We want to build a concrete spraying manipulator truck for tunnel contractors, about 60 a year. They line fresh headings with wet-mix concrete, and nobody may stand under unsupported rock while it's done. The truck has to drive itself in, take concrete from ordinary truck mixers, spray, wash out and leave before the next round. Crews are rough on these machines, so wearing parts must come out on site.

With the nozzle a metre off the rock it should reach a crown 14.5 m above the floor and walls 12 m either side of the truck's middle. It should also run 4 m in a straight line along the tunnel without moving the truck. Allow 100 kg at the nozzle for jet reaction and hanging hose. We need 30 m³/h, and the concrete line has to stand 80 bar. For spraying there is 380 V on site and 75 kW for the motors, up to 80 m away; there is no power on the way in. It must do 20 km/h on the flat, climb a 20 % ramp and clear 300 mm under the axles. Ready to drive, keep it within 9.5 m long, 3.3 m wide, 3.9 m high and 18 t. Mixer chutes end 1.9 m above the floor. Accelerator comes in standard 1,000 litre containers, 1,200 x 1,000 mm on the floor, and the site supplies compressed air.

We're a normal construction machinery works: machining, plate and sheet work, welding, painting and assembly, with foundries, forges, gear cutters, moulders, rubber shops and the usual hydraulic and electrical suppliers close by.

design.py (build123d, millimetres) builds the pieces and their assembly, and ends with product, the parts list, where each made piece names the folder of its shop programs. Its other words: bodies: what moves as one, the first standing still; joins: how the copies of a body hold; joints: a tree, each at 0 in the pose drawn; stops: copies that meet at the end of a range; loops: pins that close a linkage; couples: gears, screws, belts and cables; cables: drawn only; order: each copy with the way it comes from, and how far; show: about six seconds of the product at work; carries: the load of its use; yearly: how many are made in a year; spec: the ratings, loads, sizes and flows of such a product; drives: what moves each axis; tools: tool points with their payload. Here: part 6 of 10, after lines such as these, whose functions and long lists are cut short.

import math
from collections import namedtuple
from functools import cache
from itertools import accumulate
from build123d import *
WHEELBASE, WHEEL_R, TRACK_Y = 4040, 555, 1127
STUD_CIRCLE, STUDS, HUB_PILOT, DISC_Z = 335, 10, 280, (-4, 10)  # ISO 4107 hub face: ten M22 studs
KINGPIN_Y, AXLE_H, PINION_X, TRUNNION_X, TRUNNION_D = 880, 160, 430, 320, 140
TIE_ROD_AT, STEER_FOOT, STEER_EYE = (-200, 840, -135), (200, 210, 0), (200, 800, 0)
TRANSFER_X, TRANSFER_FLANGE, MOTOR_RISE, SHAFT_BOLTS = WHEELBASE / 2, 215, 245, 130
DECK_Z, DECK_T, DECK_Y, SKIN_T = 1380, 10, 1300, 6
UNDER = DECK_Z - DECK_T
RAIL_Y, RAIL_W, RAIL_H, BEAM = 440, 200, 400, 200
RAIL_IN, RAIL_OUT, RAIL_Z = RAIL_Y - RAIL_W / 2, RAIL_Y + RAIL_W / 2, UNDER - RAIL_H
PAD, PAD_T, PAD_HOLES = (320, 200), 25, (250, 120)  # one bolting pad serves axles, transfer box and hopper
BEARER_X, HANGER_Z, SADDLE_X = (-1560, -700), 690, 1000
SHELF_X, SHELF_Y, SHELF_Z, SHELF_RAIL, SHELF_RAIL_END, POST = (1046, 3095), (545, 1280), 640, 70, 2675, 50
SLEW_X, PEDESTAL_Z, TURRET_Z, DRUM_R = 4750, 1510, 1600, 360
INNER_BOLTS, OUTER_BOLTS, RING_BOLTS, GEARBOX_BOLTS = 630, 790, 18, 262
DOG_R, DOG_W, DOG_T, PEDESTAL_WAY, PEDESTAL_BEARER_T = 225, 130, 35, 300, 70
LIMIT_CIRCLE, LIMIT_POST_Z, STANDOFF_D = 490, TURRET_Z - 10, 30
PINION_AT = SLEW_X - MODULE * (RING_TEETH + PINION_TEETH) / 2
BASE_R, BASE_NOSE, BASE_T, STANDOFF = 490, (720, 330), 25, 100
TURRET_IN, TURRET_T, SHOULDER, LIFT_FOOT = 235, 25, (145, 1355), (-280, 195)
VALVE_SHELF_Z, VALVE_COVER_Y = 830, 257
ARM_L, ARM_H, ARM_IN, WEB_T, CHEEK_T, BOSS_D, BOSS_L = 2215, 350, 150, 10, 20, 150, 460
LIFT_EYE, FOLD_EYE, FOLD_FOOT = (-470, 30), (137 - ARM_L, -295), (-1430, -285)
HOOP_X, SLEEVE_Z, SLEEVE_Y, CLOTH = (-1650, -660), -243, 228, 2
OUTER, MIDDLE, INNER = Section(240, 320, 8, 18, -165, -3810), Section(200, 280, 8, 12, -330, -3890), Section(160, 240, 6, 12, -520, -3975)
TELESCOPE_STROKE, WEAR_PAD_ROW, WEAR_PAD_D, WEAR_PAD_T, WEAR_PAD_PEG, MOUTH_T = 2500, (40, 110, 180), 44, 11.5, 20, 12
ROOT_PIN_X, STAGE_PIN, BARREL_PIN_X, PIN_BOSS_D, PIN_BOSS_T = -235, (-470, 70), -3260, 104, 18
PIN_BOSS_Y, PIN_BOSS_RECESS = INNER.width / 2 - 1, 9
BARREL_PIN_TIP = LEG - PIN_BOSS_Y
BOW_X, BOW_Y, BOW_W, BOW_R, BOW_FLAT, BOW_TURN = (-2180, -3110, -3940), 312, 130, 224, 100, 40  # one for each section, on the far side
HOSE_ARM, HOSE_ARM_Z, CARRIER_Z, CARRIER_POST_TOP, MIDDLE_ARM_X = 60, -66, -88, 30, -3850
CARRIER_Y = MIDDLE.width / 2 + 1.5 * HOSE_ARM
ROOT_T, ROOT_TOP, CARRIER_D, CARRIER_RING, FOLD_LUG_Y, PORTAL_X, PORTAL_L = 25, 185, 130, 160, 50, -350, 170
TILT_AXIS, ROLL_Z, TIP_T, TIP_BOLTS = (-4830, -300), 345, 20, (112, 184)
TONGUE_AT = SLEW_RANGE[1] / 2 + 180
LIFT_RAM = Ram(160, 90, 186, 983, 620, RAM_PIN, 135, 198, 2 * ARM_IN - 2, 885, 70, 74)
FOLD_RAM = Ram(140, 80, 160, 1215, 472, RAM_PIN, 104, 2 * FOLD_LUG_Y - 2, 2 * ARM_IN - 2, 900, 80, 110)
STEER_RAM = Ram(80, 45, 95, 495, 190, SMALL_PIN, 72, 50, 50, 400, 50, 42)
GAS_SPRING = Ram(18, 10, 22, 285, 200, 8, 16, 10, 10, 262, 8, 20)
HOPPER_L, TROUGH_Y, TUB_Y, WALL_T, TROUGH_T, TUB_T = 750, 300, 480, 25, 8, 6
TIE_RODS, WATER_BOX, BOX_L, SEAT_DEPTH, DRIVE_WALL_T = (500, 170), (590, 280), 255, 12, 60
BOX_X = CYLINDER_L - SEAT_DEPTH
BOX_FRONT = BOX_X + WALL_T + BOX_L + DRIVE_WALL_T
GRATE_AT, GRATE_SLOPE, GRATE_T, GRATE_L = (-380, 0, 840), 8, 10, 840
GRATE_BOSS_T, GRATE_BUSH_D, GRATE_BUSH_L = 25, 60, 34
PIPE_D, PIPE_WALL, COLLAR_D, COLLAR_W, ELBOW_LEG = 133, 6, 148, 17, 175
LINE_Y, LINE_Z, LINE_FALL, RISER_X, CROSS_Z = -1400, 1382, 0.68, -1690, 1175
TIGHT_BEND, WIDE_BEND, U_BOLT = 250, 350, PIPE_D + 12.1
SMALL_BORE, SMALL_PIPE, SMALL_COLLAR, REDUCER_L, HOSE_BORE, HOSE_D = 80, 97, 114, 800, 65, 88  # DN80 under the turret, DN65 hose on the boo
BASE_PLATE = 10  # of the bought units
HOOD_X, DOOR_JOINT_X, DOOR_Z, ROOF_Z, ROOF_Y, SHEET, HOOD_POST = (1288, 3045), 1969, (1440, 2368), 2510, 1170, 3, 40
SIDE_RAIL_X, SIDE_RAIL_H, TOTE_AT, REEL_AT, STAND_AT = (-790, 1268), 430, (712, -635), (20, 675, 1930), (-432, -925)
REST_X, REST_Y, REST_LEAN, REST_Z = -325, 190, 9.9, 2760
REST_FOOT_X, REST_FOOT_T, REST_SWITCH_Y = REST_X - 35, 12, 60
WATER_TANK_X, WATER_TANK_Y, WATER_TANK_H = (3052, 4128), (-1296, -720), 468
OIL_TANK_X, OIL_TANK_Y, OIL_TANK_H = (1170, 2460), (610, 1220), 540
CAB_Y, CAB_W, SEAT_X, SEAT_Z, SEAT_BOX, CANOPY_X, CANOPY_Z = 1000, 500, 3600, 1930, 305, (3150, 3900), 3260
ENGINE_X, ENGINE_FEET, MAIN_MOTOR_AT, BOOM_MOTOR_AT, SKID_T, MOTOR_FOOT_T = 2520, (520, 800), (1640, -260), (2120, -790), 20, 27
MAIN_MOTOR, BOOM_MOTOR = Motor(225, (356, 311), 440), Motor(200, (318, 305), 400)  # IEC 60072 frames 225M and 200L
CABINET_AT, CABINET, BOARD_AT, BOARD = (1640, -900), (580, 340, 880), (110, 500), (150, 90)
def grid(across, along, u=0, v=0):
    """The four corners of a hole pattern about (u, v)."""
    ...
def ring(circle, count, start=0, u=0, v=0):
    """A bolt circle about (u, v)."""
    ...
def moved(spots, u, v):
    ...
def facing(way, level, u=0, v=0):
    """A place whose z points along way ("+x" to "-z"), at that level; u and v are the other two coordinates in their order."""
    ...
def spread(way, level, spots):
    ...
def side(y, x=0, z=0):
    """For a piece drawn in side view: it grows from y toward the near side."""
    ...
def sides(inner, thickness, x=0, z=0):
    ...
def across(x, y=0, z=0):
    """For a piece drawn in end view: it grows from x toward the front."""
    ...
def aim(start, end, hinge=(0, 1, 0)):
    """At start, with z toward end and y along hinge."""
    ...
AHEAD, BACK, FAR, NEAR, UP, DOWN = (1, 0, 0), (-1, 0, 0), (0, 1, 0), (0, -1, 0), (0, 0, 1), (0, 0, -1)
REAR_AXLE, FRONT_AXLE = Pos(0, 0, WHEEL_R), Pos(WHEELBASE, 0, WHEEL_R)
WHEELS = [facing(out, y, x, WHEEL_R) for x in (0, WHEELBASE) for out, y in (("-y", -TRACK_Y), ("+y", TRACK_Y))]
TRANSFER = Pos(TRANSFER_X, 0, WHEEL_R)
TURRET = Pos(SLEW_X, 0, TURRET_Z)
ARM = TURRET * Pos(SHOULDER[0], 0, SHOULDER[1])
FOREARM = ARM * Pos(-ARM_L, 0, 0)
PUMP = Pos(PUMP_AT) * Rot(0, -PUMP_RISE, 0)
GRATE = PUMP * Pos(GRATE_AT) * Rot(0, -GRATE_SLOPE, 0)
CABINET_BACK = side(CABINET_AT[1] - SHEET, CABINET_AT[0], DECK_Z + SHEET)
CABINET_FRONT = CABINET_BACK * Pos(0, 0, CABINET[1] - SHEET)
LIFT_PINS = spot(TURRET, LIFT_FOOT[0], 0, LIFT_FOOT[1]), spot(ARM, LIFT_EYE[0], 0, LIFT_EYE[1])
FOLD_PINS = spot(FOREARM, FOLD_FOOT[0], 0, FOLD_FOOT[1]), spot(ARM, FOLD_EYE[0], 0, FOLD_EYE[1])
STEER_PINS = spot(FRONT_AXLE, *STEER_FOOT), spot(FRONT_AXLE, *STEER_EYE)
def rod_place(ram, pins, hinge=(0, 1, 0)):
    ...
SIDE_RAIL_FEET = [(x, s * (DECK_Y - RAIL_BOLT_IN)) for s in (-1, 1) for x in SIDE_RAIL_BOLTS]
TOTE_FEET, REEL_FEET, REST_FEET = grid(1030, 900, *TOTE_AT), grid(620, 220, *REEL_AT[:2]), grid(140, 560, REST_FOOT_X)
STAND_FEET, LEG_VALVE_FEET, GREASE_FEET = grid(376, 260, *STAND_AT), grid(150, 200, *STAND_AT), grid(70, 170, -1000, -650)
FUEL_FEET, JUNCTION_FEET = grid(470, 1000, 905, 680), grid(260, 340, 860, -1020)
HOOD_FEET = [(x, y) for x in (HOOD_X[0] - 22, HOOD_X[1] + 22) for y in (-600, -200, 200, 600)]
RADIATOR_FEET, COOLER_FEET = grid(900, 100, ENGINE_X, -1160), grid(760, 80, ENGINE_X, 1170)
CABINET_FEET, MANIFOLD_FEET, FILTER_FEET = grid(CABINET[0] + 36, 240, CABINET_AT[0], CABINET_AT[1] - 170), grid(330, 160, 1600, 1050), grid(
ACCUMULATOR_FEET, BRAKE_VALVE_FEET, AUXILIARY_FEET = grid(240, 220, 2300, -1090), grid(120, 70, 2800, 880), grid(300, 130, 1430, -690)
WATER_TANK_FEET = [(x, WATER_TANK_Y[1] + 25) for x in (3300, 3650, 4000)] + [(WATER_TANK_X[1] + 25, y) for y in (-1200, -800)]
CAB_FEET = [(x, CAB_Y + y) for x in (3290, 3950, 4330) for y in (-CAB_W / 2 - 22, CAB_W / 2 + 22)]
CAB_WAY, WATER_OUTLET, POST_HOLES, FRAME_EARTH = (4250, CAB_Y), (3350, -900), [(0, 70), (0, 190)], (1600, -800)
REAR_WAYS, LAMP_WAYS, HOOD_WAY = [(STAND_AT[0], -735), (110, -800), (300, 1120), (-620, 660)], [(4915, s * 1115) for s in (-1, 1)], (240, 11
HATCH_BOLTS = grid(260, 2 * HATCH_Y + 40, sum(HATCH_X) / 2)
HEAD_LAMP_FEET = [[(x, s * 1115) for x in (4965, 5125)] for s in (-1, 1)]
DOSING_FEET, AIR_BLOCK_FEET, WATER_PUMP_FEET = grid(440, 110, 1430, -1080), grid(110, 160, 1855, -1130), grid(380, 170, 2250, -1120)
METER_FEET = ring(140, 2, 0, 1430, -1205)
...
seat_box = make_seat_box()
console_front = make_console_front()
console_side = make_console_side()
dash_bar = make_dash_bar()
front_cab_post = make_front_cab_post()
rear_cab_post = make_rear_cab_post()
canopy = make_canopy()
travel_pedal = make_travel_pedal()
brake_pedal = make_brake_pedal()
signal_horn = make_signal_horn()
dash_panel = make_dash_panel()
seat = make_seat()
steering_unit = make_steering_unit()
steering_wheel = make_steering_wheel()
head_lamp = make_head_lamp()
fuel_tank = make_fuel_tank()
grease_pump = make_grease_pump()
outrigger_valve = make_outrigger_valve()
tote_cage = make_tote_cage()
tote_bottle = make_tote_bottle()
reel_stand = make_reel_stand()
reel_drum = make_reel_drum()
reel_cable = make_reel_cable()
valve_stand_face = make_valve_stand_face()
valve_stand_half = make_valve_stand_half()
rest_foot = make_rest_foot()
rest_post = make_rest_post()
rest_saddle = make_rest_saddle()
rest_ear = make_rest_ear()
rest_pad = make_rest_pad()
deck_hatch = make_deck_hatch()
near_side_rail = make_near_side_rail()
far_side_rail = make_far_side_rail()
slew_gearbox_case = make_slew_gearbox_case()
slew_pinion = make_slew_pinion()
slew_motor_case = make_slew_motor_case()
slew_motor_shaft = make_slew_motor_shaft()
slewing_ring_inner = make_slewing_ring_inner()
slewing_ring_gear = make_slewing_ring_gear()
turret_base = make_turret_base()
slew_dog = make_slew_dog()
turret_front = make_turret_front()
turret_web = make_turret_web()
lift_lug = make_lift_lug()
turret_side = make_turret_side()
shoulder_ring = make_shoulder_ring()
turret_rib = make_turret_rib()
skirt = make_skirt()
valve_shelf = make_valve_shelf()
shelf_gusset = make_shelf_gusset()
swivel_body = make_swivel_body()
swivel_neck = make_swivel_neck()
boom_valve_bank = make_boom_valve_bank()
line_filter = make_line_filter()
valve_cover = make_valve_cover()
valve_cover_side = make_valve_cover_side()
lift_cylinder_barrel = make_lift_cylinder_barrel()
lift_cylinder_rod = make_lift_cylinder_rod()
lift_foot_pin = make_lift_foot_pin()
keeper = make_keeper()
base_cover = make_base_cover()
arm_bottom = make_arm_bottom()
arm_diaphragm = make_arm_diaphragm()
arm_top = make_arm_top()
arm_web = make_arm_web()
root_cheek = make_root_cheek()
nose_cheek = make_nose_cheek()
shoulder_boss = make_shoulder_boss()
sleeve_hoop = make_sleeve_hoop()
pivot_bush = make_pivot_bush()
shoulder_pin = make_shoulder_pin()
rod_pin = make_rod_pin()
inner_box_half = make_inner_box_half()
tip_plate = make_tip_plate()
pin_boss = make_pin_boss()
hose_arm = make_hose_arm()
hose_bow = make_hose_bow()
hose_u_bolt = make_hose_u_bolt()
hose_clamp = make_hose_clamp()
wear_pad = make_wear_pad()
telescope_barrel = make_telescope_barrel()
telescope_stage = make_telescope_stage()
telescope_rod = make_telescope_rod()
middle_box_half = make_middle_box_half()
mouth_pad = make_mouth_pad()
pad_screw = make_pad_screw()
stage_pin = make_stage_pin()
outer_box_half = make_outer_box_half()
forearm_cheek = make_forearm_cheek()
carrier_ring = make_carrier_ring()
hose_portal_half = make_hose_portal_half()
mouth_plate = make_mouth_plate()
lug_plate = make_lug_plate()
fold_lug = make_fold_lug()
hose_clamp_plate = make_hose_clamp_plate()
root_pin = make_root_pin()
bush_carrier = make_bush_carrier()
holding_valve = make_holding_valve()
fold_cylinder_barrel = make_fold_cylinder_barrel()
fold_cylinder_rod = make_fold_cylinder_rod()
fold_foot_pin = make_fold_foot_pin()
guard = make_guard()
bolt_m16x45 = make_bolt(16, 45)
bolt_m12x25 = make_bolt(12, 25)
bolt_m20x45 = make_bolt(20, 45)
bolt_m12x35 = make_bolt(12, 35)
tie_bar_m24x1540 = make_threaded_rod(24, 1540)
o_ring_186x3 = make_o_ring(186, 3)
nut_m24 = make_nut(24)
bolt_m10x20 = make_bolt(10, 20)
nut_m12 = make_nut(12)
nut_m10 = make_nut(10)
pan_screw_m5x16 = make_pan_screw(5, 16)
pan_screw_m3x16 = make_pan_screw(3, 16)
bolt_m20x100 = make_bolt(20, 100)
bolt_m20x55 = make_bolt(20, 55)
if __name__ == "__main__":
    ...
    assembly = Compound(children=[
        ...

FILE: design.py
        *[place * bolt_m20x55 for place in within(GRATE_SEATS, Pos(0, 0, GRATE_BOSS_T + TUB_T))],  # Bolt M20x55
        PUMP * GRATE_SWITCH * safety_switch,  # Safety switch-1
        GRATE * standing(VIBRATOR_FEET, GRATE_T) * vibrator,  # Vibrator-1
        *[place * bolt_m12x25 for place in within(GRATE, bolts_down(VIBRATOR_FEET, GRATE_T, 13))],  # Bolt M12x25
        HOPPER_STOP_AT * emergency_stop,  # Emergency stop-1
        HOPPER_STOP_AT * facing("-z", -TUB_T) * bolt_m10x20,  # Bolt M10x20-7
        *[place * tie_bar_m24x1540 for place in within(PUMP, spread("+x", 1541, grid(*TIE_RODS)))],  # Tie bar M24x1540
        PUMP * across(0, *CYLINDERS[0]) * delivery_cylinder,  # Delivery cylinder-1
        *[PUMP * facing(out, x, *CYLINDERS[0]) * o_ring_186x3 for out, x in O_RING_SEATS],  # O-ring 186x3
        PUMP * across(0, *CYLINDERS[1]) * delivery_cylinder,  # Delivery cylinder-2
        *[PUMP * facing(out, x, *CYLINDERS[1]) * o_ring_186x3 for out, x in O_RING_SEATS],  # O-ring 186x3
        *[place * delivery_piston for place in within(STROKES, across(PISTON_START))],  # Delivery piston
        *[place * piston_spacer for place in within(STROKES, across(PISTON_START + PISTON_L))],  # Piston spacer
        PUMP * across(BOX_X + WALL_T) * water_box_tray,  # Water box tray-1
        PUMP * across(BOX_X) * water_box_rear_wall,  # Water box rear wall-1
        *[place * water_box_stay for place in within(PUMP, spread("+x", BOX_X + WALL_T, grid(*TIE_RODS)))],  # Water box stay
        PUMP * across(BOX_FRONT - DRIVE_WALL_T) * water_box_front_wall,  # Water box front wall-1
        PUMP * facing("-x", BOX_X, *BOX_DRAIN) * drain_plug,  # Drain plug-1
        *[place * nut_m24 for place in within(PUMP, spread("+x", BOX_FRONT, grid(*TIE_RODS)))],  # Nut M24
        *[place * drive_cylinder_barrel for place in within(PUMP, spread("+x", BOX_FRONT, CYLINDERS))],  # Drive cylinder barrel
        *[place * drive_cylinder_rod for place in within(STROKES, across(BOX_FRONT))],  # Drive cylinder rod
        *[place * bolt_m16x45 for place in within(PUMP, spread("+x", BOX_FRONT + 22, DRIVE_BOLTS))],  # Bolt M16x45
        BOX_LID * water_box_lid,  # Water box lid-1
        *[place * bolt_m10x20 for place in within(BOX_LID, bolts_down(LID_BOLTS, 0, SHEET))],  # Bolt M10x20
        *[place * stroke_switch for place in within(BOX_LID, spread("+z", SHEET, STROKE_SWITCHES))],  # Stroke switch
        *[place * bolt_m20x45 for place in pad_bolts("+z", RAIL_Z + 2 * PAD_T, HOPPER_PAD_X)],  # Bolt M20x45
        TRANSFER * transfer_box_case,  # Transfer box case-1
        TRANSFER * across(0) * transfer_box_shaft,  # Transfer box shaft-1
        TRANSFER * across(150, 0, MOTOR_RISE) * travel_motor_case,  # Travel motor case-1
        TRANSFER * across(150, 0, MOTOR_RISE) * travel_motor_shaft,  # Travel motor shaft-1
        *[place * bolt_m20x45 for place in pad_bolts("-z", RAIL_Z - 2 * PAD_T, TRANSFER_X)],  # Bolt M20x45
        REAR_AXLE * rear_axle_housing,  # Rear axle housing-1
        REAR_AXLE * across(PINION_X) * rear_axle_pinion,  # Rear axle pinion-1
        *[place * rear_hub for place in WHEELS[:2]],  # Rear hub
        *[place * bolt_m20x45 for place in pad_bolts("-z", HANGER_Z - 2 * PAD_T, 0)],  # Bolt M20x45
        FRONT_AXLE * front_axle_housing,  # Front axle housing-1
        *[Pos(x, 0, WHEEL_R) * trunnion_block for x in TRUNNIONS_X],  # Trunnion block
        FRONT_AXLE * facing("-x", -PINION_X) * front_axle_pinion,  # Front axle pinion-1
        *[place * front_half_shaft for place in within(FRONT_AXLE, outward(0))],  # Front half shaft
        FRONT_AXLE * Pos(0, -KINGPIN_Y, 0) * near_knuckle,  # Near knuckle-1
        FRONT_AXLE * Pos(0, KINGPIN_Y, 0) * far_knuckle,  # Far knuckle-1
        *[place * front_hub for place in WHEELS[2:]],  # Front hub
        FRONT_AXLE * Pos(TIE_ROD_AT[0], 0, TIE_ROD_AT[2]) * tie_rod,  # Tie rod-1
        aim(*STEER_PINS, UP) * steering_cylinder_barrel,  # Steering cylinder barrel-1
        rod_place(STEER_RAM, STEER_PINS, UP) * steering_cylinder_rod,  # Steering cylinder rod-1
        *[place * bolt_m20x45 for x in TRUNNIONS_X for place in spread("-z", RAIL_Z - BEAM - 2 * PAD_T, grid(*PAD_HOLES[::-1], x))],  # Bolt M20x45
        REAR_AXLE * across(PINION_X) * propeller_shaft,  # Propeller shaft-1
        TRANSFER * across(TRANSFER_FLANGE) * propeller_shaft,  # Propeller shaft-2
        *[place * bolt_m12x35 for place in within(REAR_AXLE, spread("+x", PINION_X + 18, FLANGE_HOLES)) + within(TRANSFER, spread("+x", TRANSFER_FLANGE + 18, FLANGE_HOLES))],  # Bolt M12x35
        *[place * bolt_m12x35 for place in within(FRONT_AXLE, spread("-x", -PINION_X - 18, FLANGE_HOLES)) + within(TRANSFER, spread("-x", -TRANSFER_FLANGE - 18, FLANGE_HOLES))],  # Bolt M12x35
        *[place * rim for place in WHEELS],  # Rim
        *[place * tyre for place in WHEELS],  # Tyre
        *[place * wheel_nut for place in within(WHEELS, spread("+z", DISC_Z[1], WHEEL_STUDS))],  # Wheel nut
        BOOM_PACK * boom_motor,  # Boom motor-1
        BOOM_PUMP * boom_pump,  # Boom pump-1
        *[place * bolt_m16x45 for place in within(BOOM_PUMP, PUMP_SCREWS)],  # Bolt M16x45
        *[place * bolt_m16x45 for place in within(BOOM_PACK, bolts_down(grid(*BOOM_MOTOR.feet), 0, MOTOR_FOOT_T))],  # Bolt M16x45
        standing(RECEIVER_FEET, SHELF_Z) * air_receiver,  # Air receiver-1
        *[place * bolt_m10x20 for place in bolts_down(RECEIVER_FEET, SHELF_Z)],  # Bolt M10x20
        standing(ACCUMULATOR_FEET, UNDER) * accumulator,  # Accumulator-1
        *[place * bolt_m10x20 for place in spread("-z", UNDER - BASE_PLATE, ACCUMULATOR_FEET)],  # Bolt M10x20
        standing(AUXILIARY_FEET, UNDER) * auxiliary_valve_block,  # Auxiliary valve block-1
        *[place * bolt_m10x20 for place in spread("-z", UNDER - BASE_PLATE, AUXILIARY_FEET)],  # Bolt M10x20
        standing(DOSING_FEET, SHELF_Z) * dosing_pump,  # Dosing pump-1
        standing(METER_FEET, SHELF_Z) * dosing_valve,  # Dosing valve-1
        standing(AIR_BLOCK_FEET, SHELF_Z) * air_regulator,  # Air regulator-1
        standing(WATER_PUMP_FEET, SHELF_Z) * water_pump,  # Water pump-1
        standing(STRAINER_FEET, SHELF_Z) * water_strainer,  # Water strainer-1
        standing(BATTERY_FEET, SHELF_Z) * battery_box,  # Battery box-1
        *[place * bolt_m10x20 for place in bolts_down(DOSING_FEET + METER_FEET + AIR_BLOCK_FEET + WATER_PUMP_FEET + STRAINER_FEET + BATTERY_FEET, SHELF_Z)],  # Bolt M10x20
        Pos(0, 0, SHELF_Z) * oil_tank_floor,  # Oil tank floor-1
        tank_ends(OIL_TANK_X, OIL_TANK_Y, SHELF_Z)[1] * oil_tank_end,  # Oil tank end-1
        TANK_HEAD * Pos(0, 0, -TANK_HEAD_T) * oil_tank_head,  # Oil tank head-1
        side(sum(OIL_TANK_Y) / 2 - 60, OIL_TANK_X[1] - SHEET, SHELF_Z + SHEET) * oil_tank_baffle,  # Oil tank baffle-1
        OIL_TANK * oil_tank_shell,  # Oil tank shell-1
        *[place * dip_tube for place in within(OIL_TANK, spread("+z", DIP_FOOT, OIL_PORTS) + [Pos(SIDE_PORT) * Rot(90, 0, 0)])],  # Dip tube
        OIL_TANK * Pos(*OIL_FILLER, OIL_TANK_H) * filler_cap,  # Filler cap-1
        TANK_HEAD * Pos(0, TANK_HATCH_Z, TANK_GASKET / 2 - 1) * cleaning_cover_gasket,  # Cleaning cover gasket-1
        TANK_HEAD * Pos(0, TANK_HATCH_Z, TANK_GASKET) * cleaning_cover,  # Cleaning cover-1
        *[place * bolt_m10x20 for place in within(TANK_HEAD, bolts_down(moved(TANK_HATCH_BOLTS, 0, TANK_HATCH_Z), TANK_GASKET, SKIN_T))],  # Bolt M10x20
        TANK_HEAD * Pos(*TANK_DRAIN) * drain_plug,  # Drain plug-2
        TANK_HEAD * Pos(*SIGHT_GLASS) * sight_glass,  # Sight glass-1
        *[place * bolt_m10x20 for place in bolts_down(OIL_TANK_FEET, SHELF_Z, SHEET)],  # Bolt M10x20
        standing(JUNCTION_FEET, UNDER) * junction_box,  # Junction box-1
        *[place * bolt_m10x20 for place in spread("-z", UNDER - BASE_PLATE, JUNCTION_FEET)],  # Bolt M10x20
        LOCKER * remote_locker,  # Remote locker-1
        *[place * bolt_m10x20 for place in within(LOCKER, spread("-x", -BASE_PLATE, POST_HOLES))],  # Bolt M10x20
        COUPLINGS[2] * short_side_pipe,  # Short side pipe-1
        *[place * pipe_collar for place in [COUPLINGS[2], COUPLINGS[3] * FLIP]],  # Pipe collar
        Pos(RISER_CORNER) * deck_bend,  # Deck bend-1
        *[place * pipe_collar for place in [COUPLINGS[3], COUPLINGS[4] * FLIP]],  # Pipe collar
        COUPLINGS[4] * rear_side_pipe,  # Rear side pipe-1
        *[place * pipe_collar for place in [COUPLINGS[4], COUPLINGS[5] * FLIP]],  # Pipe collar
        COUPLINGS[5] * short_side_pipe,  # Short side pipe-2
        *[place * pipe_collar for place in [COUPLINGS[5], COUPLINGS[6] * FLIP]],  # Pipe collar
        COUPLINGS[6] * long_side_pipe,  # Long side pipe-1
        *[place * pipe_collar for place in [COUPLINGS[6], COUPLINGS[7] * FLIP]],  # Pipe collar
        Pos(FRONT_CORNER) * front_bend,  # Front bend-1
        COUPLINGS[7] * pipe_collar,  # Pipe collar-11
        COUPLINGS[8] * Pos(0, 0, -REDUCER_L) * reducer,  # Reducer-1
        *[place * coupling_half for place in within(COUPLINGS[3:8], COUPLING_HALVES)],  # Coupling half
        *[place * bolt_m12x35 for place in within(COUPLINGS[3:8], COUPLING_BOLTS)],  # Bolt M12x35
        *[place * u_bolt for place in within(PIPE_CLAMPS, Rot(0, 0, 90))],  # U-bolt
        *[place * nut_m12 for place in within(PIPE_CLAMPS, spread("-z", -PIPE_D / 2 - 5, ring(U_BOLT, 2, 90)))],  # Nut M12
        COUPLINGS[0] * outlet_pipe,  # Outlet pipe-1
        *[place * pipe_collar for place in [COUPLINGS[0], COUPLINGS[1] * FLIP]],  # Pipe collar
        Pos(OUTLET_END) * outlet_bend,  # Outlet bend-1
        *[place * pipe_collar for place in [COUPLINGS[1], COUPLINGS[2] * FLIP]],  # Pipe collar
        Plane(CROSS_CORNER, BACK, Vector(BACK).cross(CROSS_END - CROSS_CORNER)).location * pipe_elbow,  # Pipe elbow-1
        side(0, SLEW_X, CROSS_Z) * pipe_elbow,  # Pipe elbow-2
        *[place * small_coupling_half for place in within(COUPLINGS[9], COUPLING_HALVES)],  # Small coupling half
        *[place * bolt_m12x35 for place in within(COUPLINGS[9], SMALL_COUPLING_BOLTS)],  # Bolt M12x35
        *[place * coupling_half for place in within(COUPLINGS[:3], COUPLING_HALVES)],  # Coupling half
        *[place * small_coupling_half for place in within(COUPLINGS[8], COUPLING_HALVES)],  # Small coupling half
        *[place * bolt_m12x35 for place in within(COUPLINGS[:3], COUPLING_BOLTS) + within(COUPLINGS[8], SMALL_COUPLING_BOLTS)],  # Bolt M12x35
        ENGINE * diesel_engine,  # Diesel engine-1
        TRAVEL_PUMP * travel_pump,  # Travel pump-1
        *[place * bolt_m16x45 for place in within(TRAVEL_PUMP, PUMP_SCREWS)],  # Bolt M16x45
        *[place * bolt_m16x45 for place in within(ENGINE, bolts_down(grid(*ENGINE_FEET), 0, MOTOR_FOOT_T))],  # Bolt M16x45
        MAIN_PACK * main_motor,  # Main motor-1
        MAIN_PUMP * main_pump,  # Main pump-1
        *[place * bolt_m16x45 for place in within(MAIN_PUMP, PUMP_SCREWS)],  # Bolt M16x45
        *[place * bolt_m16x45 for place in within(MAIN_PACK, bolts_down(grid(*MAIN_MOTOR.feet), 0, MOTOR_FOOT_T))],  # Bolt M16x45
        standing(RADIATOR_FEET) * radiator,  # Radiator-1
        standing(COOLER_FEET) * oil_cooler,  # Oil cooler-1
        standing(MANIFOLD_FEET) * pump_manifold,  # Pump manifold-1
        standing(FILTER_FEET) * return_filter,  # Return filter-1
        *[place * bolt_m10x20 for place in bolts_down(RADIATOR_FEET + COOLER_FEET + MANIFOLD_FEET + FILTER_FEET)],  # Bolt M10x20
        standing(BRAKE_VALVE_FEET) * brake_valve,  # Brake valve-1
        *[place * bolt_m10x20 for place in bolts_down(BRAKE_VALVE_FEET)],  # Bolt M10x20
        Pos(*CABINET_AT, DECK_Z) * cabinet_floor,  # Cabinet floor-1
        Pos(*CABINET_AT, DECK_Z + SHEET) * cabinet_shell,  # Cabinet shell-1
        CABINET_BACK * Pos(0, 0, -SHEET - SKIN_T) * mounting_plate,  # Mounting plate-1
        CABINET_FRONT * cover_frame,  # Cover frame-1
        Pos(*CABINET_AT, DECK_Z + SHEET + CABINET[2]) * cabinet_top,  # Cabinet top-1
        *[place * round_entry_seal for place in ROUND_ENTRIES],  # Round entry seal
        FLOOR_ENTRY_AT * floor_entry_seal,  # Floor entry seal-1
        CABINET_BACK * Pos(*CABINET_EARTH) * earth_lug,  # Earth lug-1
        CABINET_BACK * Pos(*CABINET_EARTH, 2) * bolt_m10x20,  # Bolt M10x20-84
        CABINET_BACK * facing("-z", -SHEET, *CABINET_EARTH) * nut_m10,  # Nut M10-1
        CABINET_BACK * Pos(*BREAKER.at[0]) * main_breaker,  # Main breaker-1

        *[place * motor_starter for place in within(CABINET_BACK, spread("+z", 0, CONTACTOR.at))],  # Motor starter
        CABINET_BACK * Pos(*POWER_SUPPLY.at[0]) * power_supply,  # Power supply-1
        CABINET_BACK * Pos(*CONTROLLER.at[0]) * controller,  # Controller-1
        CABINET_BACK * Pos(*SAFETY_RELAY.at[0]) * safety_relay,  # Safety relay-1
        CABINET_BACK * Pos(*RECEIVER.at[0]) * radio_receiver,  # Radio receiver-1
        CABINET_BACK * Pos(*BRANCH_BREAKER.at[0]) * branch_breaker,  # Branch breaker-1
        CABINET_BACK * Pos(*RELAYS.at[0]) * relay_block,  # Relay block-1
        *[place * pan_screw_m5x16 for place in within(CABINET_BACK, spread("+z", 5, UNIT_SCREWS))],  # Pan screw M5x16
        *[place * board_spacer for place in within(CABINET_BACK, spread("+z", 0, BOARD_SCREWS))],  # Board spacer
        CABINET_BACK * Pos(*BOARD_AT, SPACER_L) * valve_driver_board,  # Valve driver board-1
        *[place * pan_screw_m3x16 for place in within(CABINET_BACK, spread("+z", SPACER_L + BOARD_T, BOARD_SCREWS))],  # Pan screw M3x16
        CABINET_FRONT * Pos(0, 0, SKIN_T + (COVER_GASKET - 3) / 2) * cabinet_gasket,  # Cabinet gasket-1
        CABINET_FRONT * Pos(0, 0, SKIN_T + COVER_GASKET) * cabinet_cover,  # Cabinet cover-1
        *[place * pan_screw_m5x16 for place in within(CABINET_FRONT, spread("+z", SKIN_T + COVER_GASKET + SHEET, COVER_SCREWS))],  # Pan screw M5x16
        *[place * bolt_m10x20 for place in bolts_down(CABINET_FEET, through=SHEET)],  # Bolt M10x20
        Pos(*FRAME_EARTH, DECK_Z) * Rot(0, 0, -90) * earth_lug,  # Earth lug-2
        Pos(*FRAME_EARTH, DECK_Z + 2) * bolt_m10x20,  # Bolt M10x20-89
        across(HOOD_X[0], 0, DECK_Z) * hood_wall,  # Hood wall-1
        across(HOOD_X[1] - SHEET, 0, DECK_Z) * hood_front_wall,  # Hood front wall-1
        *[across(HOOD_X[0] + SHEET, s * (HOOD_IN - HOOD_POST / 2), z) * hood_rail for z in (DECK_Z + HOOD_POST / 2, HOOD_TOP) for s in (-1, 1)],  # Hood rail
        *[place * hood_post for x in (HOOD_X[0] + SHEET + HOOD_POST / 2, DOOR_JOINT_X, HOOD_X[1] - SHEET - HOOD_POST / 2) for place in paired(x, HOOD_IN - HOOD_POST / 2, DECK_Z + HOOD_POST)],  # Hood post
        *[FRONT_WALL * across(DOOR_X[0] - HOOD_POST_L / 2, HOOD_IN - HOOD_POST / 2, z) * hood_post for z in (DECK_Z + HOOD_POST / 2, HOOD_TOP)],  # Hood post
        *[FRONT_WALL * Pos(x, HOOD_IN - HOOD_POST / 2, DECK_Z + HOOD_POST) * hood_post for x in (HOOD_X[0], DOOR_JOINT_X)],  # Hood post
        Pos(HOOD_X[0], 0, ROOF_Z) * hood_roof,  # Hood roof-1
        *[place * hood_sill for place in outward(HOOD_IN, sum(HOOD_X) / 2, DECK_Z)],  # Hood sill
        *[door.lugs[1] * strut_lug for door in DOORS],  # Strut lug
        *[facing(out, x, HOOD_WAY[0], DECK_Z + HOOD_WAY[1]) * grommet for out, x in zip(("-x", "+x"), HOOD_X)],  # Grommet
        DOORS[0].place * cabinet_door,  # Cabinet door-1
        DOORS[0].lugs[0] * strut_lug,  # Strut lug-6
        *[place * hinge_flap for place in DOORS[0].hinges],  # Hinge flap
        *[place * hinge_leaf for place in DOORS[0].hinges],  # Hinge leaf
        DOORS[0].latch * door_latch,  # Door latch-1
        aim(*DOORS[0].pins, AHEAD) * gas_spring_tube,  # Gas spring tube-1
        rod_place(GAS_SPRING, DOORS[0].pins, AHEAD) * gas_spring_rod,  # Gas spring rod-1
        DOORS[0].screws[0] * shoulder_screw,  # Shoulder screw-1
        DOORS[1].place * cabinet_door,  # Cabinet door-2
        DOORS[1].lugs[0] * strut_lug,  # Strut lug-7
        *[place * hinge_flap for place in DOORS[1].hinges],  # Hinge flap
        *[place * hinge_leaf for place in DOORS[1].hinges],  # Hinge leaf
        DOORS[1].latch * door_latch,  # Door latch-2
        aim(*DOORS[1].pins, AHEAD) * gas_spring_tube,  # Gas spring tube-2
        rod_place(GAS_SPRING, DOORS[1].pins, AHEAD) * gas_spring_rod,  # Gas spring rod-2
        DOORS[1].screws[0] * shoulder_screw,  # Shoulder screw-2
        DOORS[2].place * louvred_door,  # Louvred door-1
        DOORS[2].lugs[0] * strut_lug,  # Strut lug-8
        *[place * hinge_flap for place in DOORS[2].hinges],  # Hinge flap
        *[place * hinge_leaf for place in DOORS[2].hinges],  # Hinge leaf
        DOORS[2].latch * door_latch,  # Door latch-3
        aim(*DOORS[2].pins, AHEAD) * gas_spring_tube,  # Gas spring tube-3
        rod_place(GAS_SPRING, DOORS[2].pins, AHEAD) * gas_spring_rod,  # Gas spring rod-3
        DOORS[2].screws[0] * shoulder_screw,  # Shoulder screw-3
        DOORS[3].place * louvred_door,  # Louvred door-2
        DOORS[3].lugs[0] * strut_lug,  # Strut lug-9
        *[place * hinge_flap for place in DOORS[3].hinges],  # Hinge flap
        *[place * hinge_leaf for place in DOORS[3].hinges],  # Hinge leaf
        DOORS[3].latch * door_latch,  # Door latch-4
        aim(*DOORS[3].pins, AHEAD) * gas_spring_tube,  # Gas spring tube-4
        rod_place(GAS_SPRING, DOORS[3].pins, AHEAD) * gas_spring_rod,  # Gas spring rod-4
        DOORS[3].screws[0] * shoulder_screw,  # Shoulder screw-4
        DOORS[4].place * cabinet_door,  # Cabinet door-3
        DOORS[4].lugs[0] * strut_lug,  # Strut lug-10
        *[place * hinge_flap for place in DOORS[4].hinges],  # Hinge flap
        *[place * hinge_leaf for place in DOORS[4].hinges],  # Hinge leaf
        DOORS[4].latch * door_latch,  # Door latch-5
        aim(*DOORS[4].pins, DOORS[4].axis) * gas_spring_tube,  # Gas spring tube-5
        rod_place(GAS_SPRING, DOORS[4].pins, DOORS[4].axis) * gas_spring_rod,  # Gas spring rod-5
        DOORS[4].screws[0] * shoulder_screw,  # Shoulder screw-5
        *[place * door_stile for door in DOORS for place in door.frame[1::2]],  # Door stile
        *[place * door_rail for door in DOORS[:2] + DOORS[4:] for place in door.frame[::2]],  # Door rail
        *[place * door_stile for door in DOORS[2:4] for place in door.frame[::2]],  # Door stile
        *[door.screws[1] * shoulder_screw for door in DOORS],  # Shoulder screw
        Pos(*BEACON_AT, ROOF_Z) * beacon,  # Beacon-1
        facing("-z", ROOF_Z - SHEET, *BEACON_AT) * nut_m10,  # Nut M10-2
        *[place * bolt_m10x20 for place in bolts_down(HOOD_FEET, through=SHEET)],  # Bolt M10x20
        Pos(0, 0, DECK_Z) * water_tank_floor,  # Water tank floor-1
        facing("-z", DECK_Z + SHEET, *WATER_OUTLET) * water_spigot,  # Water spigot-1
        *[place * water_tank_end for place in tank_ends(WATER_TANK_X, WATER_TANK_Y, DECK_Z)],  # Water tank end
        WATER_TANK * water_tank_shell,  # Water tank shell-1
        WATER_TANK * Pos(*WATER_FILLER, WATER_TANK_H) * filler_cap,  # Filler cap-2
        *[place * bolt_m10x20 for place in bolts_down(WATER_TANK_FEET, through=SHEET)],  # Bolt M10x20
        Pos(0, 0, DECK_Z) * cab_floor,  # Cab floor-1
        *[place * footboard for place in [side(y, 0, CAB_FLOOR_Z) for y in (CAB_Y - CONSOLE_W / 2 - SHEET, CAB_Y + CAB_W / 2)]],  # Footboard
        PEDALS[0] * column_plate,  # Column plate-1
        PEDALS[1] * column_plate,  # Column plate-2
        Pos(SEAT_X, CAB_Y, CAB_FLOOR_Z) * seat_box,  # Seat box-1
        side(CAB_Y + CONSOLE_W / 2, 0, CAB_FLOOR_Z) * console_front,  # Console front-1
        *[place * console_side for place in within(Pos(0, CAB_Y, CAB_FLOOR_Z), sides(CONSOLE_W / 2, SHEET))],  # Console side
        STEERING_COLUMN * column_plate,  # Column plate-3
        DASH * column_plate,  # Column plate-4
        *[place * dash_bar for place in within(Pos(POST_FOOT_X, CAB_Y, POST_FOOT_Z) * Rot(0, -POST_LEAN, 0), outward(CONSOLE_W / 2 + SHEET, 0, 35))],  # Dash bar
        *[Pos(POST_FOOT_X, y, POST_FOOT_Z) * Rot(0, -POST_LEAN, 0) * front_cab_post for y in CAB_POSTS_Y],  # Front cab post
        *[Pos(CANOPY_X[0] + 40, y, CAB_FLOOR_Z) * rear_cab_post for y in CAB_POSTS_Y],  # Rear cab post
        across(CANOPY_X[0], CAB_Y, CANOPY_Z) * canopy,  # Canopy-1
        PEDALS[0] * Pos(0, 0, COLUMN_T) * travel_pedal,  # Travel pedal-1
        PEDALS[1] * Pos(0, 0, COLUMN_T) * brake_pedal,  # Brake pedal-1
        *[place * bolt_m10x20 for place in within(PEDALS[0], bolts_down(COLUMN_BOLTS, COLUMN_T))],  # Bolt M10x20
        *[place * bolt_m10x20 for place in within(PEDALS[1], bolts_down(COLUMN_BOLTS, COLUMN_T))],  # Bolt M10x20
        DESK_STOP_AT * emergency_stop,  # Emergency stop-2
        HORN_AT * signal_horn,  # Signal horn-1
        DASH * Pos(0, 0, COLUMN_T) * dash_panel,  # Dash panel-1
        *[place * bolt_m10x20 for place in within(DASH, bolts_down(COLUMN_BOLTS, COLUMN_T))],  # Bolt M10x20
        DESK_STOP_AT * facing("-z", -SHEET) * bolt_m10x20,  # Bolt M10x20-115
        HORN_AT * facing("-z", -SKIN_T) * bolt_m10x20,  # Bolt M10x20-116
        Pos(SEAT_X, CAB_Y, SEAT_Z) * seat,  # Seat-1
        *[place * bolt_m12x35 for place in bolts_down(SEAT_BOLTS, SEAT_Z)],  # Bolt M12x35
        *[place * nut_m12 for place in spread("-z", SEAT_Z - SKIN_T, SEAT_BOLTS)],  # Nut M12
        STEERING_COLUMN * Pos(0, 0, COLUMN_T) * steering_unit,  # Steering unit-1
        STEERING_COLUMN * Pos(0, 0, COLUMN_T + 160) * steering_wheel,  # Steering wheel-1
        *[place * bolt_m10x20 for place in within(STEERING_COLUMN, bolts_down(COLUMN_BOLTS, COLUMN_T))],  # Bolt M10x20
        *[place * bolt_m10x20 for place in bolts_down(CAB_FEET, through=SHEET)],  # Bolt M10x20
        *[standing(feet) * head_lamp for feet in HEAD_LAMP_FEET],  # Head lamp
        standing(FUEL_FEET) * fuel_tank,  # Fuel tank-1
        standing(GREASE_FEET) * grease_pump,  # Grease pump-1
        standing(LEG_VALVE_FEET) * outrigger_valve,  # Outrigger valve-1
        standing(TOTE_FEET) * tote_cage,  # Tote cage-1
        standing(TOTE_FEET) * tote_bottle,  # Tote bottle-1
        standing(REEL_FEET) * reel_stand,  # Reel stand-1
        REEL * reel_drum,  # Reel drum-1
        REEL * reel_cable,  # Reel cable-1
        *[place * bolt_m10x20 for place in bolts_down(HEAD_LAMP_FEET[0] + HEAD_LAMP_FEET[1] + FUEL_FEET + GREASE_FEET + LEG_VALVE_FEET + TOTE_FEET + REEL_FEET)],  # Bolt M10x20
        side(STAND_AT[1] - STAND[1] / 2, STAND_AT[0], DECK_Z) * valve_stand_face,  # Valve stand face-1
        *[place * valve_stand_half for place in within(standing(STAND_FEET), [Pos(), HALF_TURN])],  # Valve stand half
        STAND_STOP_AT * emergency_stop,  # Emergency stop-3
        STAND_STOP_AT * facing("-z", -SHEET) * bolt_m10x20,  # Bolt M10x20-151
        *[place * bolt_m10x20 for place in bolts_down(STAND_FEET, through=SHEET)],  # Bolt M10x20
        standing(REST_FEET) * rest_foot,  # Rest foot-1
        *[place * rest_post for place in within(paired(REST_X, REST_Y, DECK_Z + REST_FOOT_T), Rot(0, REST_LEAN, 0))],  # Rest post
        Pos(REST_TOP_X, 0, REST_Z) * rest_saddle,  # Rest saddle-1
        *[place * rest_ear for place in sides(REST_Y + 40, 15, REST_TOP_X, REST_Z)],  # Rest ear
        Pos(REST_TOP_X, 0, REST_Z + 15) * rest_pad,  # Rest pad-1
        REST_SWITCH * safety_switch,  # Safety switch-2
        *[place * bolt_m10x20 for place in bolts_down(REST_FEET, through=REST_FOOT_T)],  # Bolt M10x20
        Pos(0, 0, DECK_Z) * deck_hatch,  # Deck hatch-1
        *[place * bolt_m10x20 for place in bolts_down(HATCH_BOLTS, through=SKIN_T)],  # Bolt M10x20
        Pos(SIDE_RAIL_X[0], -DECK_Y, DECK_Z) * near_side_rail,  # Near side rail-1
        Pos(SIDE_RAIL_X[0], DECK_Y, DECK_Z) * far_side_rail,  # Far side rail-1
        *[place * bolt_m10x20 for place in bolts_down(SIDE_RAIL_FEET, through=SHEET)],  # Bolt M10x20
        RAIL_STOP * emergency_stop,  # Emergency stop-4
        RAIL_STOP * facing("-z", -SHEET) * bolt_m10x20,  # Bolt M10x20-172
        Pos(PINION_AT, 0, DECK_Z + PAD_T) * slew_gearbox_case,  # Slew gearbox case-1
        Pos(PINION_AT, 0, DECK_Z + PAD_T) * slew_pinion,  # Slew pinion-1
        Pos(PINION_AT, 0, DECK_Z + PAD_T) * slew_motor_case,  # Slew motor case-1
        Pos(PINION_AT, 0, DECK_Z + PAD_T) * slew_motor_shaft,  # Slew motor shaft-1
        *[place * bolt_m16x45 for place in bolts_down(ring(GEARBOX_BOLTS, 6, 30, PINION_AT), DECK_Z + PAD_T, PAD_T)],  # Bolt M16x45
        Pos(SLEW_X, 0, PEDESTAL_Z) * slewing_ring_inner,  # Slewing ring inner-1
        TURRET * slewing_ring_gear,  # Slewing ring gear-1
        *[place * bolt_m20x100 for place in bolts_down(ring(INNER_BOLTS, RING_BOLTS, 0, SLEW_X), PEDESTAL_Z, RING_H)],  # Bolt M20x100
        TURRET * turret_base,  # Turret base-1
        TURRET * across(DOG_R) * slew_dog,  # Slew dog-1
        *[place * safety_switch for place in within(TURRET, spread("+z", BASE_T, LIMIT_SWITCHES))],  # Safety switch
        TURRET * across(285) * turret_front,  # Turret front-1
        TURRET * across(-95) * turret_web,  # Turret web-1
        *[place * lift_lug for place in within(TURRET, sides(LIFT_RAM.foot_w / 2 + 1, TURRET_T, *LIFT_FOOT))],  # Lift lug
        *[place * turret_side for place in within(TURRET, sides(TURRET_IN, TURRET_T))],  # Turret side
        *[place * shoulder_ring for place in within(TURRET, sides(TURRET_IN + TURRET_T, 20, *SHOULDER))],  # Shoulder ring
        *[place * turret_rib for place in within(TURRET, [facing("-z", 990, 0, -TURRET_IN - TURRET_T), Pos(0, TURRET_IN + TURRET_T, 970)])],  # Turret rib
        *[place * standoff for place in within(TURRET, spread("+z", BASE_T, COVER_POSTS))],  # Standoff
        TURRET * Pos(0, 0, BASE_T) * skirt,  # Skirt-1
        TURRET * Pos(0, 0, VALVE_SHELF_Z) * valve_shelf,  # Valve shelf-1
        *[place * shelf_gusset for place in within(TURRET, sides(215, 10, 300, VALVE_SHELF_Z))],  # Shelf gusset
        *[place * bolt_m20x55 for place in within(TURRET, bolts_down(TURRET_BOLTS, 0, BASE_T))],  # Bolt M20x55
        TURRET * swivel_body,  # Swivel body-1
        TURRET * swivel_neck,  # Swivel neck-1
        *[place * bolt_m10x20 for place in within(TURRET, bolts_down(SWIVEL_BOLTS, BASE_T))],  # Bolt M10x20
        *[place * small_coupling_half for place in within(COUPLINGS[10], COUPLING_HALVES)],  # Small coupling half
        *[place * bolt_m12x35 for place in within(COUPLINGS[10], SMALL_COUPLING_BOLTS)],  # Bolt M12x35
        TURRET * standing(VALVE_FEET, VALVE_SHELF_Z + 20) * boom_valve_bank,  # Boom valve bank-1
        *[place * bolt_m10x20 for place in within(TURRET, bolts_down(VALVE_FEET, VALVE_SHELF_Z + 20))],  # Bolt M10x20
        TURRET * standing(LINE_FILTER_FEET, VALVE_SHELF_Z) * line_filter,  # Line filter-1
        *[place * bolt_m10x20 for place in within(TURRET, spread("-z", VALVE_SHELF_Z - BASE_PLATE, LINE_FILTER_FEET))],  # Bolt M10x20
        TURRET * side(VALVE_COVER_Y, 0, VALVE_SHELF_Z) * valve_cover,  # Valve cover-1
        *[place * valve_cover_side for place in within(TURRET, sides(VALVE_COVER_Y, SHEET, 0, VALVE_SHELF_Z))],  # Valve cover side
        *[TURRET * place * bolt_m10x20 for x, z in VALVE_COVER_BOLTS for place in outward(VALVE_COVER_Y + SHEET, x, VALVE_SHELF_Z + z)],  # Bolt M10x20
        aim(*LIFT_PINS) * lift_cylinder_barrel,  # Lift cylinder barrel-1
        rod_place(LIFT_RAM, LIFT_PINS) * lift_cylinder_rod,  # Lift cylinder rod-1
        LIFT_FOOT_PIVOT.pin * lift_foot_pin,  # Lift foot pin-1
        LIFT_FOOT_PIVOT.keeper * keeper,  # Keeper-1
        *[place * bolt_m12x25 for place in LIFT_FOOT_PIVOT.bolts],  # Bolt M12x25
        TURRET * Pos(0, 0, BASE_T + STANDOFF) * base_cover,  # Base cover-1
        *[place * bolt_m10x20 for place in within(TURRET, bolts_down(COVER_POSTS, BASE_T + STANDOFF, SHEET))],  # Bolt M10x20
        ARM * Pos(0, 0, 8 - ARM_H / 2) * arm_bottom,  # Arm bottom-1
        *[ARM * across(x) * arm_diaphragm for x in (-2025, -1370, -720)],  # Arm diaphragm
        ARM * side(ARM_IN) * arm_top,  # Arm top-1
        *[place * arm_web for place in within(ARM, sides(ARM_IN, WEB_T))],  # Arm web
        *[place * root_cheek for place in within(ARM, sides(ARM_IN + WEB_T, CHEEK_T))],  # Root cheek
        *[place * nose_cheek for place in within(ARM, sides(ARM_IN + WEB_T, CHEEK_T))],  # Nose cheek
        ARM * side(BOSS_L / 2) * HALF_TURN * shoulder_boss,  # Shoulder boss-1
        *[ARM * across(x) * sleeve_hoop for x in HOOP_X],  # Sleeve hoop
        *[place * pivot_bush for place in within(ARM, outward(BOSS_L / 2))],  # Pivot bush
        ARM * facing("-z", -BOSS_D / 2) * grease_nipple,  # Grease nipple-4
        SHOULDER_PIVOT.pin * shoulder_pin,  # Shoulder pin-1
        SHOULDER_PIVOT.keeper * keeper,  # Keeper-2
        *[place * bolt_m12x25 for place in SHOULDER_PIVOT.bolts],  # Bolt M12x25
        LIFT_EYE_PIVOT.pin * rod_pin,  # Rod pin-1
        LIFT_EYE_PIVOT.keeper * keeper,  # Keeper-3
        *[place * bolt_m12x25 for place in LIFT_EYE_PIVOT.bolts],  # Bolt M12x25
        FOREARM * inner_box_half,  # Inner box half-1
        FOREARM * FLIP * inner_box_half,  # Inner box half-2
        FOREARM * across(INNER.tip - TIP_T) * tip_plate,  # Tip plate-1
        *[place * pin_boss for place in within(FOREARM, [facing("+y", y, BARREL_PIN_X) for y in (-PIN_BOSS_Y, PIN_BOSS_Y - PIN_BOSS_T)])],  # Pin boss
        FOREARM * facing("+y", INNER.width / 2, BOW_X[2], HOSE_ARM_Z) * hose_arm,  # Hose arm-1
        CLAMP_ARMS[1] * hose_arm,  # Hose arm-2
        BOWS[2] * side(0) * hose_bow,  # Hose bow-1
        *[place * hose_u_bolt for place in BOW_BOLTS[2]],  # Hose U-bolt
        *[place * nut_m10 for place in within(BOW_BOLTS[2], BOW_NUTS)],  # Nut M10
        HOSE_CLAMPS[2] * hose_clamp,  # Hose clamp-1
        *[place * wear_pad for place in within(FOREARM, pad_places(INNER, INNER_PADS[0]))],  # Wear pad
        FOREARM * telescope_barrel,  # Telescope barrel-1
        FOREARM * telescope_stage,  # Telescope stage-1
        FOREARM * telescope_rod,  # Telescope rod-1
        FOREARM * facing("+y", -PIN_BOSS_Y, BARREL_PIN_X) * leg_pin,  # Leg pin-3
        FOREARM * facing("+y", BARREL_PIN_TIP, BARREL_PIN_X) * end_washer,  # End washer-9
        FOREARM * facing("+y", BARREL_PIN_TIP + 8, BARREL_PIN_X) * bolt_m12x25,  # Bolt M12x25-21
        FOREARM * middle_box_half,  # Middle box half-1
        FOREARM * FLIP * middle_box_half,  # Middle box half-2
        FOREARM * facing("-z", CARRIER_POST_TOP, MIDDLE_ARM_X, CARRIER_Y - HOSE_ARM) * hose_arm,  # Hose arm-3
        FOREARM * across(MIDDLE_ARM_X - HOSE_ARM / 2, CARRIER_Y, CARRIER_Z) * carrier_tube,  # Carrier tube-4
        FOREARM * facing("+y", CARRIER_Y + HOSE_ARM / 2, BOW_X[1], CARRIER_Z) * hose_arm,  # Hose arm-4
        CLAMP_ARMS[0] * hose_arm,  # Hose arm-5
        BOWS[1] * side(0) * hose_bow,  # Hose bow-2
        *[place * hose_u_bolt for place in BOW_BOLTS[1]],  # Hose U-bolt
        *[place * nut_m10 for place in within(BOW_BOLTS[1], BOW_NUTS)],  # Nut M10
        HOSE_CLAMPS[1] * hose_clamp,  # Hose clamp-2
        *[place * wear_pad for place in within(FOREARM, pad_places(MIDDLE, MIDDLE_PADS[0]))],  # Wear pad
        *[place * mouth_pad for place in within(FOREARM, pad_places(MIDDLE, MIDDLE_PADS[1]))],  # Mouth pad
        *[place * pad_screw for place in within(within(FOREARM, pad_places(MIDDLE, MIDDLE_PADS[1])), FLIP)],  # Pad screw
        *[place * stage_pin for place in within(FOREARM, spread("-y", MIDDLE.width / 2 + 8, STAGE_PINS))],  # Stage pin
        FOREARM * outer_box_half,  # Outer box half-1
        FOREARM * FLIP * outer_box_half,  # Outer box half-2
        *[place * forearm_cheek for place in within(FOREARM, sides(OUTER.width / 2, ROOT_T))],  # Forearm cheek
        *[place * carrier_ring for place in within(FOREARM, sides(OUTER.width / 2, ROOT_T))],  # Carrier ring
        *[place * hose_portal_half for place in within(FOREARM, [across(PORTAL_X, 0, ROOT_TOP), facing("-x", PORTAL_X + PORTAL_L, 0, ROOT_TOP)])],  # Hose portal half
        FOREARM * Pos(OUTER.tip, 0, -OUTER.height / 2 - MOUTH_T) * mouth_plate,  # Mouth plate-1
        FOREARM * Pos(FOLD_FOOT[0], 0, -OUTER.height / 2 - ROOT_T) * lug_plate,  # Lug plate-1
        *[place * fold_lug for place in within(FOREARM, sides(FOLD_LUG_Y, ROOT_T, *FOLD_FOOT))],  # Fold lug
        FOREARM * side(-70, -2175, -OUTER.height / 2) * hose_clamp_plate,  # Hose clamp plate-1
        *[place * standoff for place in GUARD_POSTS],  # Standoff
        facing("-z", LIMIT_POST_Z, *ring(LIMIT_CIRCLE, 1, TONGUE_AT, SLEW_X)[0]) * standoff,  # Standoff-13
        FOREARM * facing("+y", OUTER.width / 2, BOW_X[0], HOSE_ARM_Z) * hose_arm,  # Hose arm-6
        BOWS[0] * side(0) * hose_bow,  # Hose bow-3
        *[place * hose_u_bolt for place in BOW_BOLTS[0]],  # Hose U-bolt
        *[place * nut_m10 for place in within(BOW_BOLTS[0], BOW_NUTS)],  # Nut M10
        HOSE_CLAMPS[0] * hose_clamp,  # Hose clamp-3
        *[place * mouth_pad for place in within(FOREARM, pad_places(OUTER, OUTER_PADS[0]))],  # Mouth pad
        *[place * pad_screw for place in within(within(FOREARM, pad_places(OUTER, OUTER_PADS[0])), FLIP)],  # Pad screw
        FOREARM * facing("+y", -OUTER.width / 2 - ROOT_T, ROOT_PIN_X) * root_pin,  # Root pin-1
        FOREARM * facing("+y", OUTER.width / 2 + ROOT_T, ROOT_PIN_X) * end_washer,  # End washer-10
        FOREARM * facing("+y", OUTER.width / 2 + ROOT_T + 8, ROOT_PIN_X) * bolt_m12x25,  # Bolt M12x25-22
        FOREARM * side(OUTER.width / 2 + ROOT_T) * bush_carrier,  # Bush carrier-1
        *[place * pivot_bush for place in within(FOREARM, outward(OUTER.width / 2 + ROOT_T))],  # Pivot bush
        FOREARM * Pos(0, 0, CARRIER_D / 2) * grease_nipple,  # Grease nipple-5
        FOREARM * side(-OUTER.width / 2 - ROOT_T, *middle(HOLDING_VALVE_BOLTS)) * holding_valve,  # Holding valve-1
        *[place * bolt_m10x20 for place in within(FOREARM, spread("-y", -OUTER.width / 2 - ROOT_T - 11, HOLDING_VALVE_BOLTS))],  # Bolt M10x20
        aim(*FOLD_PINS) * fold_cylinder_barrel,  # Fold cylinder barrel-1
        rod_place(FOLD_RAM, FOLD_PINS) * fold_cylinder_rod,  # Fold cylinder rod-1

        FOLD_FOOT_PIVOT.pin * fold_foot_pin,  # Fold foot pin-1
        FOLD_FOOT_PIVOT.keeper * keeper,  # Keeper-4
        *[place * bolt_m12x25 for place in FOLD_FOOT_PIVOT.bolts],  # Bolt M12x25
        FOREARM * guard,  # Guard-1
